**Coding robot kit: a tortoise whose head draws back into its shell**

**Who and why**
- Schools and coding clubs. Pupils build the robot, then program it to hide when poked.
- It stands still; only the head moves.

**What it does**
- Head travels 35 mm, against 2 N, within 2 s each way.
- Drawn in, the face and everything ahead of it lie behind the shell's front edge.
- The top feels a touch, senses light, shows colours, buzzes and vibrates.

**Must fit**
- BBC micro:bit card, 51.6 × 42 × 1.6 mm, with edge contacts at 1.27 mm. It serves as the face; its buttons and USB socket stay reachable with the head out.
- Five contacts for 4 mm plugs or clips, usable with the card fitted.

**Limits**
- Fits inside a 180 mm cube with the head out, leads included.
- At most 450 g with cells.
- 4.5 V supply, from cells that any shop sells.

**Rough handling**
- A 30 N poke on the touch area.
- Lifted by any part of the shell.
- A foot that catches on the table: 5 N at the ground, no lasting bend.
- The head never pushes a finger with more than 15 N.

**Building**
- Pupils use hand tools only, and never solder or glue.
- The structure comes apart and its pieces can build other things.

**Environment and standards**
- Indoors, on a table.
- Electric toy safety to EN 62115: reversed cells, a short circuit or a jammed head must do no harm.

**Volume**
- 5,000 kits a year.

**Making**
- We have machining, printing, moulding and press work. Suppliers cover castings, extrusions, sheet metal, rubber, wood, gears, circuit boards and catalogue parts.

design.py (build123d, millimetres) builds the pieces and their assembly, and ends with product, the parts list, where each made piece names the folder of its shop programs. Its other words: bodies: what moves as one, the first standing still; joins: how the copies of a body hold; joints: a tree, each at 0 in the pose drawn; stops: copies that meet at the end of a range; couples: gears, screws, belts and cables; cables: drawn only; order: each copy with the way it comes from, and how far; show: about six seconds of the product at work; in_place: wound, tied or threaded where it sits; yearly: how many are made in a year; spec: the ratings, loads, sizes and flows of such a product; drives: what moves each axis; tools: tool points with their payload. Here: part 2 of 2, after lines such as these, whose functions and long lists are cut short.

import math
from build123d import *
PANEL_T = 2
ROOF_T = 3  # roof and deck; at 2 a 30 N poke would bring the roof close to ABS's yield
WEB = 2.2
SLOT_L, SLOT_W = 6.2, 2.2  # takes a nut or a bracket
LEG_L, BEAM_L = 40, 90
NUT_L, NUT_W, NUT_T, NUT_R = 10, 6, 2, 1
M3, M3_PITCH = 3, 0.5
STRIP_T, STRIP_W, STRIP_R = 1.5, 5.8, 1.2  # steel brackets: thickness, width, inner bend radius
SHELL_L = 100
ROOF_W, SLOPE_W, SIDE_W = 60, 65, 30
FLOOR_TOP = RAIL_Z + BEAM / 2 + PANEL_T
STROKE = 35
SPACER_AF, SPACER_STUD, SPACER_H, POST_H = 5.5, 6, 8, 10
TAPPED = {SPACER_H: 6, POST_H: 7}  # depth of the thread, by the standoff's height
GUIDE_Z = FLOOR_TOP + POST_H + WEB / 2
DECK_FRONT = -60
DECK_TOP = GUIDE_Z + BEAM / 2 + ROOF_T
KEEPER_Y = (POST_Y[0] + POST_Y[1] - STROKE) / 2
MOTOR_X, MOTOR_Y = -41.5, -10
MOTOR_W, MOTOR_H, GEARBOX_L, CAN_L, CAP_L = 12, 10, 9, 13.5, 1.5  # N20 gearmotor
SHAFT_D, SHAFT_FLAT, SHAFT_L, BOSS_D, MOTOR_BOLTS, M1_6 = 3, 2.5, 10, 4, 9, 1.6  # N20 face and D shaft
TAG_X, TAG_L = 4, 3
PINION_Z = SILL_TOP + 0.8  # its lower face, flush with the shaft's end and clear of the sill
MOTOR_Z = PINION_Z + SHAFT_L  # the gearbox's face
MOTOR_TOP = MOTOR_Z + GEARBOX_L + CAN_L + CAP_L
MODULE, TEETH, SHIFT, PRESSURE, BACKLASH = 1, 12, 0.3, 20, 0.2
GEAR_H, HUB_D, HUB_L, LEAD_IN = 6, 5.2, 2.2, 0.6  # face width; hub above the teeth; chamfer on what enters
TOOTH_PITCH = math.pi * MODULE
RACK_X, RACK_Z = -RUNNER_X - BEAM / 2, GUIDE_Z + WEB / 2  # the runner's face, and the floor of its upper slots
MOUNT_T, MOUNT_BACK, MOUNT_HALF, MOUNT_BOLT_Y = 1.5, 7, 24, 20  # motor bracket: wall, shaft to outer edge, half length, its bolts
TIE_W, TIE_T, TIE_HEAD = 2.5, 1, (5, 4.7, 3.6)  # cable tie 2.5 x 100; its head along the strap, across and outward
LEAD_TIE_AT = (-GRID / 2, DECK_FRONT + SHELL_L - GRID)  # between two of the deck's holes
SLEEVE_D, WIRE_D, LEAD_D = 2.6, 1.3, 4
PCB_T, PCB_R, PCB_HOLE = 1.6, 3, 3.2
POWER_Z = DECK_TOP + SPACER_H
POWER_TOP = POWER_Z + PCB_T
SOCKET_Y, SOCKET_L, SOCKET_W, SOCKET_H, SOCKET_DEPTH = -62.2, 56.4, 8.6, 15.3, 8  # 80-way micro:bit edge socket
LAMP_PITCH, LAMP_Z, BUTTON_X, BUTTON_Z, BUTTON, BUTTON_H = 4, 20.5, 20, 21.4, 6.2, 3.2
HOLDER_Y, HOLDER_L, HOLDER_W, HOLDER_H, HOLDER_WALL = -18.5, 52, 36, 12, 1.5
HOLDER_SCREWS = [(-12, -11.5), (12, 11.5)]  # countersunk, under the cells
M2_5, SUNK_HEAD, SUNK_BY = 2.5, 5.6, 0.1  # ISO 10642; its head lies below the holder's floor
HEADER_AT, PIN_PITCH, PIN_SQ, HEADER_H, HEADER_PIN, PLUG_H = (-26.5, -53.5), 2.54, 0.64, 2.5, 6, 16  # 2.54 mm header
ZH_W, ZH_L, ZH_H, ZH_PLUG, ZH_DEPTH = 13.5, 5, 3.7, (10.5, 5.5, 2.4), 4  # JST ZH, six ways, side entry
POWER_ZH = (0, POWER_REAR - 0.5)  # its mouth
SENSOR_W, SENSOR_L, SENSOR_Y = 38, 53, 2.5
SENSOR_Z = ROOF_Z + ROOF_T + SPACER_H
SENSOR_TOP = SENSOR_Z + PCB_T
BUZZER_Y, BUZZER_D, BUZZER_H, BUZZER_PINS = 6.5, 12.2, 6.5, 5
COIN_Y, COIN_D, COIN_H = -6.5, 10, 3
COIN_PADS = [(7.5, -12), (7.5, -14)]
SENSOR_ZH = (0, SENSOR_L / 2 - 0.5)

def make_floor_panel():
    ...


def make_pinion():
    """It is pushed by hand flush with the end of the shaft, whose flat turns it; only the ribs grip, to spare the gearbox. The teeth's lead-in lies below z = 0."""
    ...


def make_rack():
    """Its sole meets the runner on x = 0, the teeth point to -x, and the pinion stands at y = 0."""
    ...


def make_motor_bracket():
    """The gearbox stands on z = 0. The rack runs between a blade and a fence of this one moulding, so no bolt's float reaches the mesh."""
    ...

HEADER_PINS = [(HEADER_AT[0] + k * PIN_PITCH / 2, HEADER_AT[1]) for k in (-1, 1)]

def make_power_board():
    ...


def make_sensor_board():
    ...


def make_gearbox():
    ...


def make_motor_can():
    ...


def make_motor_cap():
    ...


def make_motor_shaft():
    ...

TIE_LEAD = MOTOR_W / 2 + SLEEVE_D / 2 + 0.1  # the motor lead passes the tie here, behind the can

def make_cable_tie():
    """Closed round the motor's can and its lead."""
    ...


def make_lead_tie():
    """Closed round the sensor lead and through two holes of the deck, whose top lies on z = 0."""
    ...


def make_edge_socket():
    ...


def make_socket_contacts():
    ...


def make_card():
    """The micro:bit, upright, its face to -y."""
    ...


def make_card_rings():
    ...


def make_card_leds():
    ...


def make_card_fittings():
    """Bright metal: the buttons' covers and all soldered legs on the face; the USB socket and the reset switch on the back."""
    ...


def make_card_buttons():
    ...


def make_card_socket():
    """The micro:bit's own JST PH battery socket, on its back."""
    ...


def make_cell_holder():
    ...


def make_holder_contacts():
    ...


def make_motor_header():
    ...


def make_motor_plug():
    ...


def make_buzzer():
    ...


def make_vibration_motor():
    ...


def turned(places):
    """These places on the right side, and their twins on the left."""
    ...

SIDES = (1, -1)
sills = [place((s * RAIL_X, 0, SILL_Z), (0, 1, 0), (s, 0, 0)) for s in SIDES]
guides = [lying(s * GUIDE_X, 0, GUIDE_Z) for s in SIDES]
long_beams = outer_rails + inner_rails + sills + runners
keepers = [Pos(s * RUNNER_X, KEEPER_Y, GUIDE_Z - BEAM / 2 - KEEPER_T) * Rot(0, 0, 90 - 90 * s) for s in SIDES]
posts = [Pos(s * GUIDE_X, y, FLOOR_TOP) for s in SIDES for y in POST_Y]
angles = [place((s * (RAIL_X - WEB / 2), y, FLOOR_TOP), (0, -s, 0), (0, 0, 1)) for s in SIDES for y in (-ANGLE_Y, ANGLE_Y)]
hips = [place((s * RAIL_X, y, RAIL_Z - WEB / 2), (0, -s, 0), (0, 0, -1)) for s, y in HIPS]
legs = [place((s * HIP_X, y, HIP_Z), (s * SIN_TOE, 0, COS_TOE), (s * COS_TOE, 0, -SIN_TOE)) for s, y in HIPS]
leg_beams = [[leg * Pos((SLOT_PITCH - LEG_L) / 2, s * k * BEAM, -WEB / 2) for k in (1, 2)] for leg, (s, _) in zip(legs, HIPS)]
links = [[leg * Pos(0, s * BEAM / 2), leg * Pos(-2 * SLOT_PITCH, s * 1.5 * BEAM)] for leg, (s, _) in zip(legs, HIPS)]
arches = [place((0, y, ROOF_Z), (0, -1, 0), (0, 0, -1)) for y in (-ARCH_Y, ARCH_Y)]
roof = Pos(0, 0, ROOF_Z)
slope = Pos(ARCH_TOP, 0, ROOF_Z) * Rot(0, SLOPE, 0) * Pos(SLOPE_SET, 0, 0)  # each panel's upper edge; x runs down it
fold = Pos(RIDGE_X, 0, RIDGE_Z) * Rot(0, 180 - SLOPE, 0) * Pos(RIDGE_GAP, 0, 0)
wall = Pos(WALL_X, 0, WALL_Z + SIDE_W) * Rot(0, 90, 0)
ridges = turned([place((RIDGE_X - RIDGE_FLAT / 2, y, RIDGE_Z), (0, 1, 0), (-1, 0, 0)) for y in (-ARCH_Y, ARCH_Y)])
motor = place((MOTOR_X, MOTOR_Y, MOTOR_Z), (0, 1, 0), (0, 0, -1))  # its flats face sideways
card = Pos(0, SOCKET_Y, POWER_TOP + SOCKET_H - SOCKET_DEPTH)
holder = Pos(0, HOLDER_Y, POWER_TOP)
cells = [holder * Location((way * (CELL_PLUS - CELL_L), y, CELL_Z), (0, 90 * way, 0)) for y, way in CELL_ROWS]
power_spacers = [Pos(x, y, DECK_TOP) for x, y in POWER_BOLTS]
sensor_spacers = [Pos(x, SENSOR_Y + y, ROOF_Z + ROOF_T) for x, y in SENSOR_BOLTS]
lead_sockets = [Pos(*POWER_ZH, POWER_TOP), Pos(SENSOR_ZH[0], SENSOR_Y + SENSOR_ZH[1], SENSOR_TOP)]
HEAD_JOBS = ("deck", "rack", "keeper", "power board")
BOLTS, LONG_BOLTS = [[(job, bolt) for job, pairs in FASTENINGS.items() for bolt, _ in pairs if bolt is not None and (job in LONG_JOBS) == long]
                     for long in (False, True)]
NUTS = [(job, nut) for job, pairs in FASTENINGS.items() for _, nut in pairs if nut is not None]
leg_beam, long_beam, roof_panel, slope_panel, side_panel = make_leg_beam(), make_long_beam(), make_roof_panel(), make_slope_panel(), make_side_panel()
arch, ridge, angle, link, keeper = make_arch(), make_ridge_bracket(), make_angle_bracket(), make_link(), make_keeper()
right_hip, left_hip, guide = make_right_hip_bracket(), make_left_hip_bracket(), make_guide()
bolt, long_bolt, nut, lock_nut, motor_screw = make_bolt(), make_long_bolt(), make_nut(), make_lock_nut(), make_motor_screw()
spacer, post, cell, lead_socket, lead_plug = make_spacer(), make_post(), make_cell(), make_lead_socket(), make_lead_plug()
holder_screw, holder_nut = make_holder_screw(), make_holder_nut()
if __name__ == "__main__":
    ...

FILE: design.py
    assembly = Compound(children=[
        Pos(0, 0, FLOOR_TOP - PANEL_T) * make_floor_panel(),  # Floor panel-1
        *[p * long_beam for p in long_beams],  # Long beam
        *[p * guide for p in guides],  # Guide
        *[p * leg_beam for pair in leg_beams for p in pair],  # Leg beam
        *[p * link for pair in links for p in pair],  # Link
        *[p * right_hip for p in hips[:2]],  # Right hip bracket
        *[p * left_hip for p in hips[2:]],  # Left hip bracket
        *[leg * Pos(0, 0, -STRIP_T) * Rot(180, 0, 0) * lock_nut for leg in legs],  # Lock nut
        *[p * angle for p in angles],  # Angle bracket
        *[p * long_bolt for _, p in LONG_BOLTS],  # Long bolt
        *[p * post for p in posts],  # Post
        *[p * arch for p in arches],  # Arch
        *[p * roof_panel for p in (roof, Pos(0, DECK_FRONT + SHELL_L / 2, DECK_TOP - ROOF_T))],  # Roof and deck panel
        *[p * slope_panel for p in turned([slope * Pos(SLOPE_W / 2, 0)])],  # Slope panel
        *[p * side_panel for edge in (wall, fold) for p in turned([edge * Pos(SIDE_W / 2, 0)])],  # Side panel
        *[p * ridge for p in ridges],  # Ridge bracket
        *[p * keeper for p in keepers],  # Keeper
        Pos(RACK_X, MOTOR_Y, RACK_Z) * make_rack(),  # Rack-1
        Pos(MOTOR_X, MOTOR_Y, PINION_Z + LEAD_IN) * make_pinion(),  # Pinion-1
        Pos(MOTOR_X, MOTOR_Y, MOTOR_Z) * make_motor_bracket(),  # Motor bracket-1
        motor * make_gearbox(),  # Gearbox-1
        motor * make_motor_can(),  # Motor can-1
        motor * make_motor_cap(),  # Motor cap-1
        motor * make_motor_shaft(),  # Motor shaft-1
        *[motor * Pos(s * MOTOR_BOLTS / 2, 0, MOUNT_T) * motor_screw for s in SIDES],  # Motor screw
        Pos(MOTOR_X, MOTOR_Y, MOTOR_TOP - CAP_L - TIE_W) * make_cable_tie(),  # Cable tie-1
        Pos(*LEAD_TIE_AT, DECK_TOP) * make_lead_tie(),  # Lead tie-1
        *[p * spacer for p in power_spacers + sensor_spacers],  # Spacer
        Pos(0, 0, POWER_Z) * make_power_board(),  # Power board-1
        Pos(0, SOCKET_Y, POWER_TOP) * make_edge_socket(),  # Edge socket-1
        Pos(0, SOCKET_Y, POWER_TOP) * make_socket_contacts(),  # Socket contacts-1
        holder * make_cell_holder(),  # Cell holder-1
        holder * make_holder_contacts(),  # Holder contacts-1
        *[holder * Pos(x, y, HOLDER_WALL - SUNK_BY) * holder_screw for x, y in HOLDER_SCREWS],  # Holder screw
        *[holder * Pos(x, y, -PCB_T) * Rot(180, 0, 0) * holder_nut for x, y in HOLDER_SCREWS],  # Holder nut
        *[p * cell for p in cells],  # Cell
        Pos(*HEADER_AT, POWER_TOP) * make_motor_header(),  # Motor header-1
        Pos(*HEADER_AT, POWER_TOP + HEADER_H) * make_motor_plug(),  # Motor plug-1
        card * make_card(),  # Controller card-1
        card * make_card_rings(),  # Card rings-1
        card * make_card_leds(),  # Card LED matrix-1
        card * make_card_fittings(),  # Card fittings-1
        card * make_card_buttons(),  # Card buttons-1
        card * make_card_socket(),  # Card battery socket-1
        Pos(0, SENSOR_Y, SENSOR_Z) * make_sensor_board(),  # Sensor board-1
        Pos(0, SENSOR_Y + BUZZER_Y, SENSOR_TOP) * make_buzzer(),  # Buzzer-1
        Pos(0, SENSOR_Y + COIN_Y, SENSOR_Z) * make_vibration_motor(),  # Vibration motor-1
        *[p * lead_socket for p in lead_sockets],  # Lead socket
        *[p * lead_plug for p in lead_sockets],  # Lead plug
        *[p * bolt for _, p in BOLTS],  # Bolt
        *[p * nut for _, p in NUTS],  # Nut
    ])


# ---- The product
ABOVE, BELOW, REAR, FRONT = [0, 0, 1], [0, 0, -1], [0, 1, 0], [0, -1, 0]
CARD_PARTS = ["Controller card-1", "Card rings-1", "Card LED matrix-1", "Card fittings-1", "Card buttons-1", "Card battery socket-1"]


def copies(piece, *numbers):
    return [f"{piece}-{n}" for n in numbers]


def put(names, way=None, travel=15):
    return {"put": names, "from": list(way), "travel": travel} if way else {"put": names}


def z_of(p, sign=1):
    return tuple(round(sign * v, 5) + 0 for v in Plane(p).z_dir)


def by_direction(piece, table, job, way, travel):
    """One step for each direction from which this job's bolts or nuts come."""
    steps = {}
    for n, (own_job, p) in enumerate(table, 1):
        if own_job == job:
            steps.setdefault(tuple(way(p)), []).append(f"{piece}-{n}")
    return [put(names, direction, travel) for direction, names in steps.items()]


def bolts(job):
    return by_direction("Bolt", BOLTS, job, z_of, 8) + by_direction("Long bolt", LONG_BOLTS, job, z_of, 10)


def nuts(job, way=lambda p: z_of(p, -1)):
    return by_direction("Nut", NUTS, job, way, 11)


def outward(p):
    return [math.copysign(1, p.position.X), 0, 0]


def inward(p):
    return [-math.copysign(1, p.position.X), 0, 0]


def slot_nuts():
    """Each nut that is pressed into a slot, with its beam."""
    beams = [(f"Long beam-{n}", p, BEAM_L) for n, p in enumerate(long_beams, 1)] + [(f"Leg beam-{n}", p, LEG_L) for n, p in enumerate(sum(leg_beams, []), 1)]
    for n, (_, nut) in enumerate(NUTS, 1):
        for name, beam, length in beams:
            x, y, z = (beam.inverse() * nut * Pos(0, 0, NUT_T / 2)).position
            if abs(x) < length / 2 and abs(y) < 0.1 and abs(z) < WEB / 2 + SLOT_W:
                yield f"Nut-{n}", name


def leg_steps(i):
    return [
        put(copies("Leg beam", 2 * i + 1)), put(copies("Leg beam", 2 * i + 2), FRONT),
        put(copies("Link", 2 * i + 1, 2 * i + 2), REAR, 22),
        *nuts(f"leg {i} rear", lambda p: REAR), *nuts(f"leg {i} front", lambda p: FRONT), *bolts(f"leg {i} rear"), *bolts(f"leg {i} front"),
    ]


def standoff_threads(height):
    return [{"male": True, "d": M3, "pitch": M3_PITCH, "from": [0, 0, 0], "to": [0, 0, -SPACER_STUD]},
            {"male": False, "d": M3, "pitch": M3_PITCH, "from": [0, 0, height], "to": [0, 0, height - TAPPED[height]]}]


def moulded(folder, material="ABS", finish="black plastic"):
    return {"folder": folder, "material": material, "finish": finish}


def stamped(folder, material="structural steel S355"):
    return {"folder": folder, "material": material, "finish": "zinc steel"}


def bought(name, material, finish, grams, **more):
    return {"bought": name, "material": material, "finish": finish, "grams": grams, **more}


GEARMOTOR = "GM12-N20 gear motor with open brass gearbox, 6 V 0.4 A, 60 rpm"
MICROBIT = "BBC micro:bit controller card with 5 x 5 LED display, 3.3 V 0.1 W"
SOCKET = "80-way edge connector for micro:bit, 1.27 mm pitch, upright, surface mount"
HOLDER = "battery holder 3 x AAA, 52 x 36 x 12, solder pins, 4.5 V"
TIE = "nylon cable tie 2.5 wide, closed and trimmed"
PLUG_TOP = POWER_TOP + HEADER_H + PLUG_H
SLEEVE_START, SLEEVE_END = [-22, -35, 129], [MOTOR_X, MOTOR_Y + TIE_LEAD, MOTOR_TOP - 1]

product = {
    "name": "Tortoise coding robot with a retracting head",
    "yearly": 5000,
    "pieces": {
        "Floor panel": moulded("floor_panel"),
        "Roof and deck panel": moulded("roof_panel"),
        "Slope panel": moulded("slope_panel"),
        "Side panel": moulded("side_panel"),
        "Long beam": moulded("long_beam"),
        "Leg beam": moulded("leg_beam"),
        "Guide": moulded("guide", "PA6"),
        "Keeper": moulded("keeper", "acetal (POM)"),
        "Pinion": moulded("pinion", "acetal (POM)"),
        "Rack": moulded("rack", "PA6"),
        "Motor bracket": moulded("motor_bracket", "acetal (POM)"),
        "Arch": stamped("arch"),
        "Ridge bracket": stamped("ridge_bracket"),
        "Angle bracket": stamped("angle_bracket"),
        "Right hip bracket": stamped("right_hip_bracket"),
        "Left hip bracket": stamped("left_hip_bracket"),
        "Link": stamped("link"),
        # The kit's nut has only 2 mm of thread, to fit the slots; it strips far above what the plastic lets it be tightened to.
        "Nut": {**stamped("nut", "steel DC01"), "threads": [{"male": False, "d": M3, "pitch": M3_PITCH, "from": [0, 0, 0], "to": [0, 0, NUT_T]}]},
        "Power board": {"folder": "power_board", "material": "FR4", "finish": "black plastic"},
        "Sensor board": {"folder": "sensor_board", "material": "FR4", "finish": "black plastic"},
        "Bolt": {"bought": "ISO7380 M3x6", "finish": "zinc steel"},
        "Long bolt": {"bought": "ISO7380 M3x8", "finish": "zinc steel"},
        "Motor screw": {"bought": "ISO4762 M1.6x3", "finish": "zinc steel"},  # with threadlocker; the gearbox takes 1.5 of thread and no more
        "Holder screw": {"bought": "ISO10642 M2.5x6", "finish": "zinc steel"},
        "Holder nut": {"bought": "ISO4032 M2.5", "finish": "zinc steel"},
        "Lock nut": {"bought": "ISO10511 M3", "finish": "zinc steel"},
        # A board's bolt enters its spacer 4.4 mm, which holds more than the spacer's own stud.
        "Spacer": bought("male-female hexagon standoff M3 x 8 + 6, nylon", "PA6", "black plastic", 0.25, threads=standoff_threads(SPACER_H)),
        "Post": bought("male-female hexagon standoff M3 x 10 + 6, nylon", "PA6", "black plastic", 0.3, threads=standoff_threads(POST_H)),
        "Gearbox": bought(GEARMOTOR, "brass", "brass", 3, threads=[
            {"male": False, "d": M1_6, "pitch": 0.35, "from": [s * MOTOR_BOLTS / 2, 0, 0], "to": [s * MOTOR_BOLTS / 2, 0, -1.5]} for s in SIDES]),
        "Motor can": bought(GEARMOTOR, "steel", "zinc steel", 5.2),
        "Motor cap": bought(GEARMOTOR, "PA6", "black plastic", 0.3),
        "Motor shaft": bought(GEARMOTOR, "steel", "steel", 1.5),
        "Cable tie": bought(TIE, "PA6", "black plastic", 0.2),
        "Lead tie": bought(TIE, "PA6", "black plastic", 0.15),
        "Controller card": bought(MICROBIT, "FR4", "black plastic", 6.5),
        "Card rings": bought(MICROBIT, "copper", "gold", 0.2),
        "Card LED matrix": bought(MICROBIT, "epoxy", "#ff3040 plastic", 0.1),
        "Card fittings": bought(MICROBIT, "steel", "nickel", 0.6),
        "Card buttons": bought(MICROBIT, "PA6", "#33261f plastic", 0.4),
        "Card battery socket": bought(MICROBIT, "PA6", "#e8e0c0 plastic", 0.2),
        "Edge socket": bought(SOCKET, "PBT-GF30", "black plastic", 6),
        "Socket contacts": bought(SOCKET, "phosphor bronze", "nickel", 0.5),
        "Cell holder": bought(HOLDER, "PP", "black plastic", 6),
        "Holder contacts": bought(HOLDER, "spring steel, nickel plated", "nickel", 1.5, flexible=True),
        "Cell": {"bought": "CELL AAA", "finish": "#1c8a35 paint", "grams": 11.5},
        "Motor header": bought("pin header 1x2, 2.54 mm pitch, straight, 3 A", "brass", "black plastic", 0.15),  # brass pins in a nylon bar
        "Motor plug": bought("crimp socket housing 1x2, 2.54 mm pitch, 3 A", "PA6", "black plastic", 0.3),
        "Lead socket": bought("JST ZH socket S6B-ZR-SM4A, 6 ways, 1 A", "PA6", "#e8e0c0 plastic", 0.3),
        "Lead plug": bought("JST ZH plug ZHR-6, 6 ways, 1 A", "PA6", "white plastic", 0.2),
        "Buzzer": bought("piezo buzzer 12.2 x 6.5, 3 V 3 mA", "PBT-GF30", "black plastic", 0.8),
        "Vibration motor": bought("coin vibration motor 10 x 3, 3 V 70 mA, self-adhesive", "steel", "blackened steel", 1),
    },
    "bodies": {
        "frame": ["Floor panel-1"],
        "head": [
            "Roof and deck panel-2", *copies("Long beam", 7, 8), *copies("Keeper", 1, 2), "Rack-1", *copies("Spacer", 1, 2, 3, 4),
            "Power board-1", "Edge socket-1", "Socket contacts-1", "Cell holder-1", "Holder contacts-1", *copies("Cell", 1, 2, 3),
            "Motor header-1", "Motor plug-1", "Lead socket-1", "Lead plug-1", "Lead tie-1", *CARD_PARTS,
            *copies("Holder screw", 1, 2), *copies("Holder nut", 1, 2),
            *[f"{piece}-{n}" for piece, table in (("Bolt", BOLTS), ("Long bolt", LONG_BOLTS), ("Nut", NUTS)) for n, (job, _) in enumerate(table, 1) if job in HEAD_JOBS],
        ],
        "pinion": ["Pinion-1", "Motor shaft-1"],
    },
    "joins": [
        *[[nut, beam, "press"] for nut, beam in slot_nuts()],  # between the slots' crush ribs
        ["Pinion-1", "Motor shaft-1", "press"],  # between the bore's crush ribs
        ["Cable tie-1", "Motor can-1", "tie"],
        ["Lead tie-1", "Roof and deck panel-2", "tie"],
        ["Socket contacts-1", "Power board-1", "solder"],
        ["Holder contacts-1", "Power board-1", "solder"],
        ["Motor header-1", "Power board-1", "solder"],
        ["Lead socket-1", "Power board-1", "solder"],
        ["Lead socket-2", "Sensor board-1", "solder"],
        ["Buzzer-1", "Sensor board-1", "solder"],
        ["Vibration motor-1", "Sensor board-1", "glue"],
        *[[name, "Controller card-1", "solder"] for name in CARD_PARTS[2:]],  # as the card is sold
        ["Controller card-1", "Edge socket-1", "press"],
        ["Motor plug-1", "Motor header-1", "press"],
        ["Lead plug-1", "Lead socket-1", "press"],
        ["Lead plug-2", "Lead socket-2", "press"],
        *[[name, "Cell holder-1", "snap"] for name in copies("Cell", 1, 2, 3)],  # into the cradles, and against the springs
    ],
    "joints": [
        {"name": "head", "type": "slide", "on": "frame", "moves": "head", "at": [0, KEEPER_Y, GUIDE_Z], "axis": [0, 1, 0], "range": [0, STROKE]},
        {"name": "pinion", "type": "hinge", "on": "frame", "moves": "pinion", "at": [MOTOR_X, MOTOR_Y, MOTOR_Z], "axis": [0, 0, 1]},
    ],
    "stops": [
        {"joint": "head", "at": 0, "between": ["Keeper-2", "Post-3"]},
        {"joint": "head", "at": STROKE, "between": ["Keeper-2", "Post-4"]},
    ],
    "couples": [{"follows": "pinion", "drive": "head", "ratio": 360 / (TEETH * TOOTH_PITCH), "between": ["Pinion-1", "Rack-1"]}],
    # At 4.5 V the gearmotor gives 40 rpm under the head's friction, 0.045 N m steadily, and 0.076 N m stalled behind its series resistor.
    # The pinion's radius is 6 mm and the mesh loses a tenth. A timed run may end stalled on a stop, within the shaft's rated side load.
    "drives": [{"joint": "head", "by": ["Gearbox-1", "Motor shaft-1"], "rated": 6.5, "peak": 11, "speed": 25}],
    "tools": [{"on": "Controller card-1", "at": [0, SOCKET_Y - PCB_T / 2, card.position.Z + LAMP_Z], "payload_kg": 0}],
    # VBAT, 4.5 V, 0.65 A at most: three AAA cells, 0.75 A resettable fuse, and two MOSFETs that the slide switch works; they cut everything and block reversed cells.
    # +3V3, 0.05 A: regulator on the power board, behind a diode so that the card's USB can't feed VBAT; it supplies the card and its ring pad.
    # Head motor, 0.18 A stalled: MOSFET bridge on VBAT with dead time, driven by card pins 13 and 14, through a 6.8 ohm 1 W resistor and its own 0.125 A resettable fuse.
    # Two green wires in a black sleeve reach the motor.
    # Sensor board: six-way lead with VBAT (0.4 A: colour LEDs, coin motor and its own 3.3 V regulator), two GND, SCL, SDA and the LED data,
    # which comes from card pin 8 and is raised to VBAT by a level shifter. Two MOSFETs part SCL and SDA from the card's bus while the switch is off.
    # Touch strips, light sensor, buzzer and coin motor hang on the sensor board's controller; the coin motor by its own two leads.
    # Both harnesses loop freely over the stroke; each point of a loop is given to the nearer body
    "cables": [
        {"d": WIRE_D, "finish": "#2f9e25 plastic", "through": [
            ["head", [*HEADER_PINS[0], PLUG_TOP], ABOVE], ["head", [-33.5, -41, 114], [-0.3, 0.5, 1]], ["head", [-30, -36, 127], [0.7, 0.1, 1]], ["head", SLEEVE_START, [1, 0, 0.2]]]},
        {"d": WIRE_D, "finish": "#2f9e25 plastic", "through": [
            ["head", [*HEADER_PINS[1], PLUG_TOP], ABOVE], ["head", [-27.5, -41, 117], [-0.15, 0.5, 1]], ["head", SLEEVE_START, [1, 0.2, 0.6]]]},
        {"d": SLEEVE_D, "finish": "black rubber", "through": [
            ["head", SLEEVE_START, [1, 0, 0.3]], ["head", [-8, -33, 131], [1, 0.4, -0.1]], ["frame", [-3, -20, 124], [-0.6, 0.6, -0.5]],
            ["frame", [-18, -12, 108], [-1, 0.6, -0.9]], ["frame", [-29, 3, 98], [-0.5, 0.8, -0.5]], ["frame", [-35.5, 11.5, 88], BELOW],
            ["frame", [-38.5, 4, 80], [-0.4, -1, 0]], ["frame", [MOTOR_X, MOTOR_Y + TIE_LEAD, 88], ABOVE], ["frame", SLEEVE_END, ABOVE]]},
        *[{"d": 1, "finish": "#2f9e25 plastic", "through": [
            ["frame", SLEEVE_END, ABOVE], ["frame", [MOTOR_X + s * 2, MOTOR_Y + TAG_X + s, MOTOR_TOP + TAG_L + 1], FRONT],
            ["frame", [MOTOR_X + s * 0.9, MOTOR_Y + s * TAG_X, MOTOR_TOP + TAG_L - 0.5], [-s, 0, -1]]]} for s in SIDES],
        {"d": LEAD_D, "finish": "black rubber", "through": [
            ["frame", [0, SENSOR_Y + SENSOR_ZH[1] + ZH_PLUG[1] - ZH_DEPTH, SENSOR_TOP + ZH_H / 2], REAR], ["frame", [-3, 52, 143], [-0.4, 1, -0.7]],
            ["frame", [-9, 70, 108], BELOW], ["head", [*LEAD_TIE_AT, DECK_TOP + LEAD_D / 2], FRONT],
            ["head", [0, POWER_ZH[1] + ZH_PLUG[1] - ZH_DEPTH, POWER_TOP + ZH_H / 2], FRONT]]},
        *[{"d": 0.6, "finish": "black rubber", "through": [
            ["frame", [COIN_D / 2 + 1.5, SENSOR_Y + COIN_Y + k - 0.5, SENSOR_Z - 0.6], [1, 0, -0.3]],
            ["frame", [9.5 + k, SENSOR_Y + COIN_Y - 3, SENSOR_Z - 2.5], [0, -1, -0.2]],
            ["frame", [x, SENSOR_Y + y, SENSOR_Z], ABOVE]]} for k, (x, y) in enumerate(COIN_PADS)],
    ],
    "order": [
        # chassis
        put(["Floor panel-1"]), put(copies("Long beam", 1, 2), BELOW), *nuts("floor", outward), *bolts("floor"),
        put(copies("Right hip bracket", 1, 2) + copies("Left hip bracket", 1, 2), BELOW), *nuts("hip", outward), *bolts("hip"),
        put(copies("Long beam", 3, 4), BELOW), *nuts("inner rail", inward),
        *[step for i, sill in enumerate(sills) for step in (
            {"group": f"sill {i}", "steps": [
                put(copies("Long beam", 5 + i)), put(copies("Angle bracket", 2 * i + 1, 2 * i + 2), BELOW), *nuts(f"sill {i}", lambda p: ABOVE), *bolts(f"sill {i}")]},
            put([f"@sill {i}"], ABOVE))],
        *bolts("inner rail"), *nuts("wall", lambda p: ABOVE), *nuts("motor", lambda p: ABOVE),
        # legs
        *[step for i, leg in enumerate(legs) for step in ({"group": f"leg {i}", "steps": leg_steps(i)}, put([f"@leg {i}"], outward(leg), 20))],
        *bolts("hip bolt"), *[put(copies("Lock nut", i + 1), z_of(leg, -1), 6) for i, leg in enumerate(legs)],
        # carriage, with its guides shut in
        {"group": "power board", "steps": [
            put(["Power board-1"]), put(["Edge socket-1", "Socket contacts-1"], ABOVE), put(["Cell holder-1", "Holder contacts-1"], ABOVE),
            put(copies("Holder screw", 1, 2), ABOVE), put(copies("Holder nut", 1, 2), BELOW), put(["Motor header-1", "Lead socket-1"], ABOVE)]},
        {"group": "rack runner", "steps": [put(["Long beam-8"]), put(["Rack-1"], [-1, 0, 0]), *nuts("rack", inward), *bolts("rack")]},

        *[{"group": f"guide {i}", "steps": [put(copies("Guide", i + 1)), put(copies("Post", 2 * i + 1, 2 * i + 2), BELOW), *bolts(f"guide {i}")]} for i in (0, 1)],
        {"group": "carriage", "steps": [
            put(["Roof and deck panel-2"]), put(copies("Spacer", 1, 2, 3, 4), ABOVE), *nuts("power board"),
            put(["Long beam-7"], BELOW), put(["@rack runner"], BELOW), *nuts("deck", inward), *nuts("keeper", inward), *bolts("deck"),
            put(["@guide 0"], BELOW), put(["@guide 1"], BELOW), put(copies("Keeper", 1, 2), BELOW, 20), *bolts("keeper"),
            put(["@power board"], ABOVE), *bolts("power board")]},
        put(["@carriage"], ABOVE, 30), *nuts("post"),
        # drive
        {"group": "drive", "steps": [
            put(["Gearbox-1", "Motor can-1", "Motor cap-1", "Motor shaft-1"]), put(["Motor bracket-1"], BELOW), put(copies("Motor screw", 1, 2), BELOW),
            put(["Pinion-1"], BELOW), {"put": ["Cable tie-1"], "in_place": "tied"}]},
        put(["@drive"], ABOVE, 45), *bolts("motor"),
        put(copies("Cell", 1, 2, 3), ABOVE), put(["Motor plug-1"], ABOVE), put(["Lead plug-1"], REAR), {"put": ["Lead tie-1"], "in_place": "tied"},
        # shell
        {"group": "sensor board", "steps": [put(["Sensor board-1"]), put(["Buzzer-1", "Lead socket-2"], ABOVE), put(["Vibration motor-1"], BELOW)]},
        {"group": "shell", "steps": [
            put(["Roof and deck panel-1"]), put(copies("Arch", 1, 2), BELOW), *bolts("roof"), *nuts("roof"),
            put(copies("Spacer", 5, 6, 7, 8), ABOVE), *nuts("sensor board"),
            put(["Side panel-1"], [1, 0, 0]), put(["Side panel-2"], [-1, 0, 0]), *bolts("upright"), *nuts("upright"),
            *[put(copies("Slope panel", i + 1), z_of(p)) for i, p in enumerate(turned([slope]))], *bolts("slope"), *nuts("slope"),
            put(copies("Ridge bracket", 1, 3), BELOW), put(copies("Ridge bracket", 2, 4), BELOW), *bolts("ridge"), *nuts("ridge"),
            *[put(copies("Side panel", i + 3), z_of(p)) for i, p in enumerate(turned([fold]))], *bolts("fold"), *nuts("fold"),
            put(["@sensor board"], ABOVE), *bolts("sensor board")]},
        put(["@shell"], ABOVE, 60), *bolts("wall"),
        put(["Lead plug-2"], REAR), put(CARD_PARTS, ABOVE, 20),
    ],
    "show": [
        {"light": True, "seconds": 0.8}, {"move": {"head": STROKE}, "seconds": 1.4}, {"light": True, "seconds": 0.8},
        {"move": {"head": 20}, "seconds": 0.6}, {"move": {"head": STROKE}, "seconds": 0.6}, {"move": {"head": 0}, "seconds": 1.4}, {"light": True, "seconds": 0.6},
    ],
    "spec": {
        "grams": 403,
        "size": [155, 130, 157],
        "volts": 4.5,
        "loads": [{"on": "Sensor board-1", "newtons": 30, "way": BELOW}],  # a firm poke on the touch strips
        "work": [{"drive": "pinion", "by": "motor", "out": "head", "travel": STROKE, "newtons": 2, "rated": 45}],
    },
}
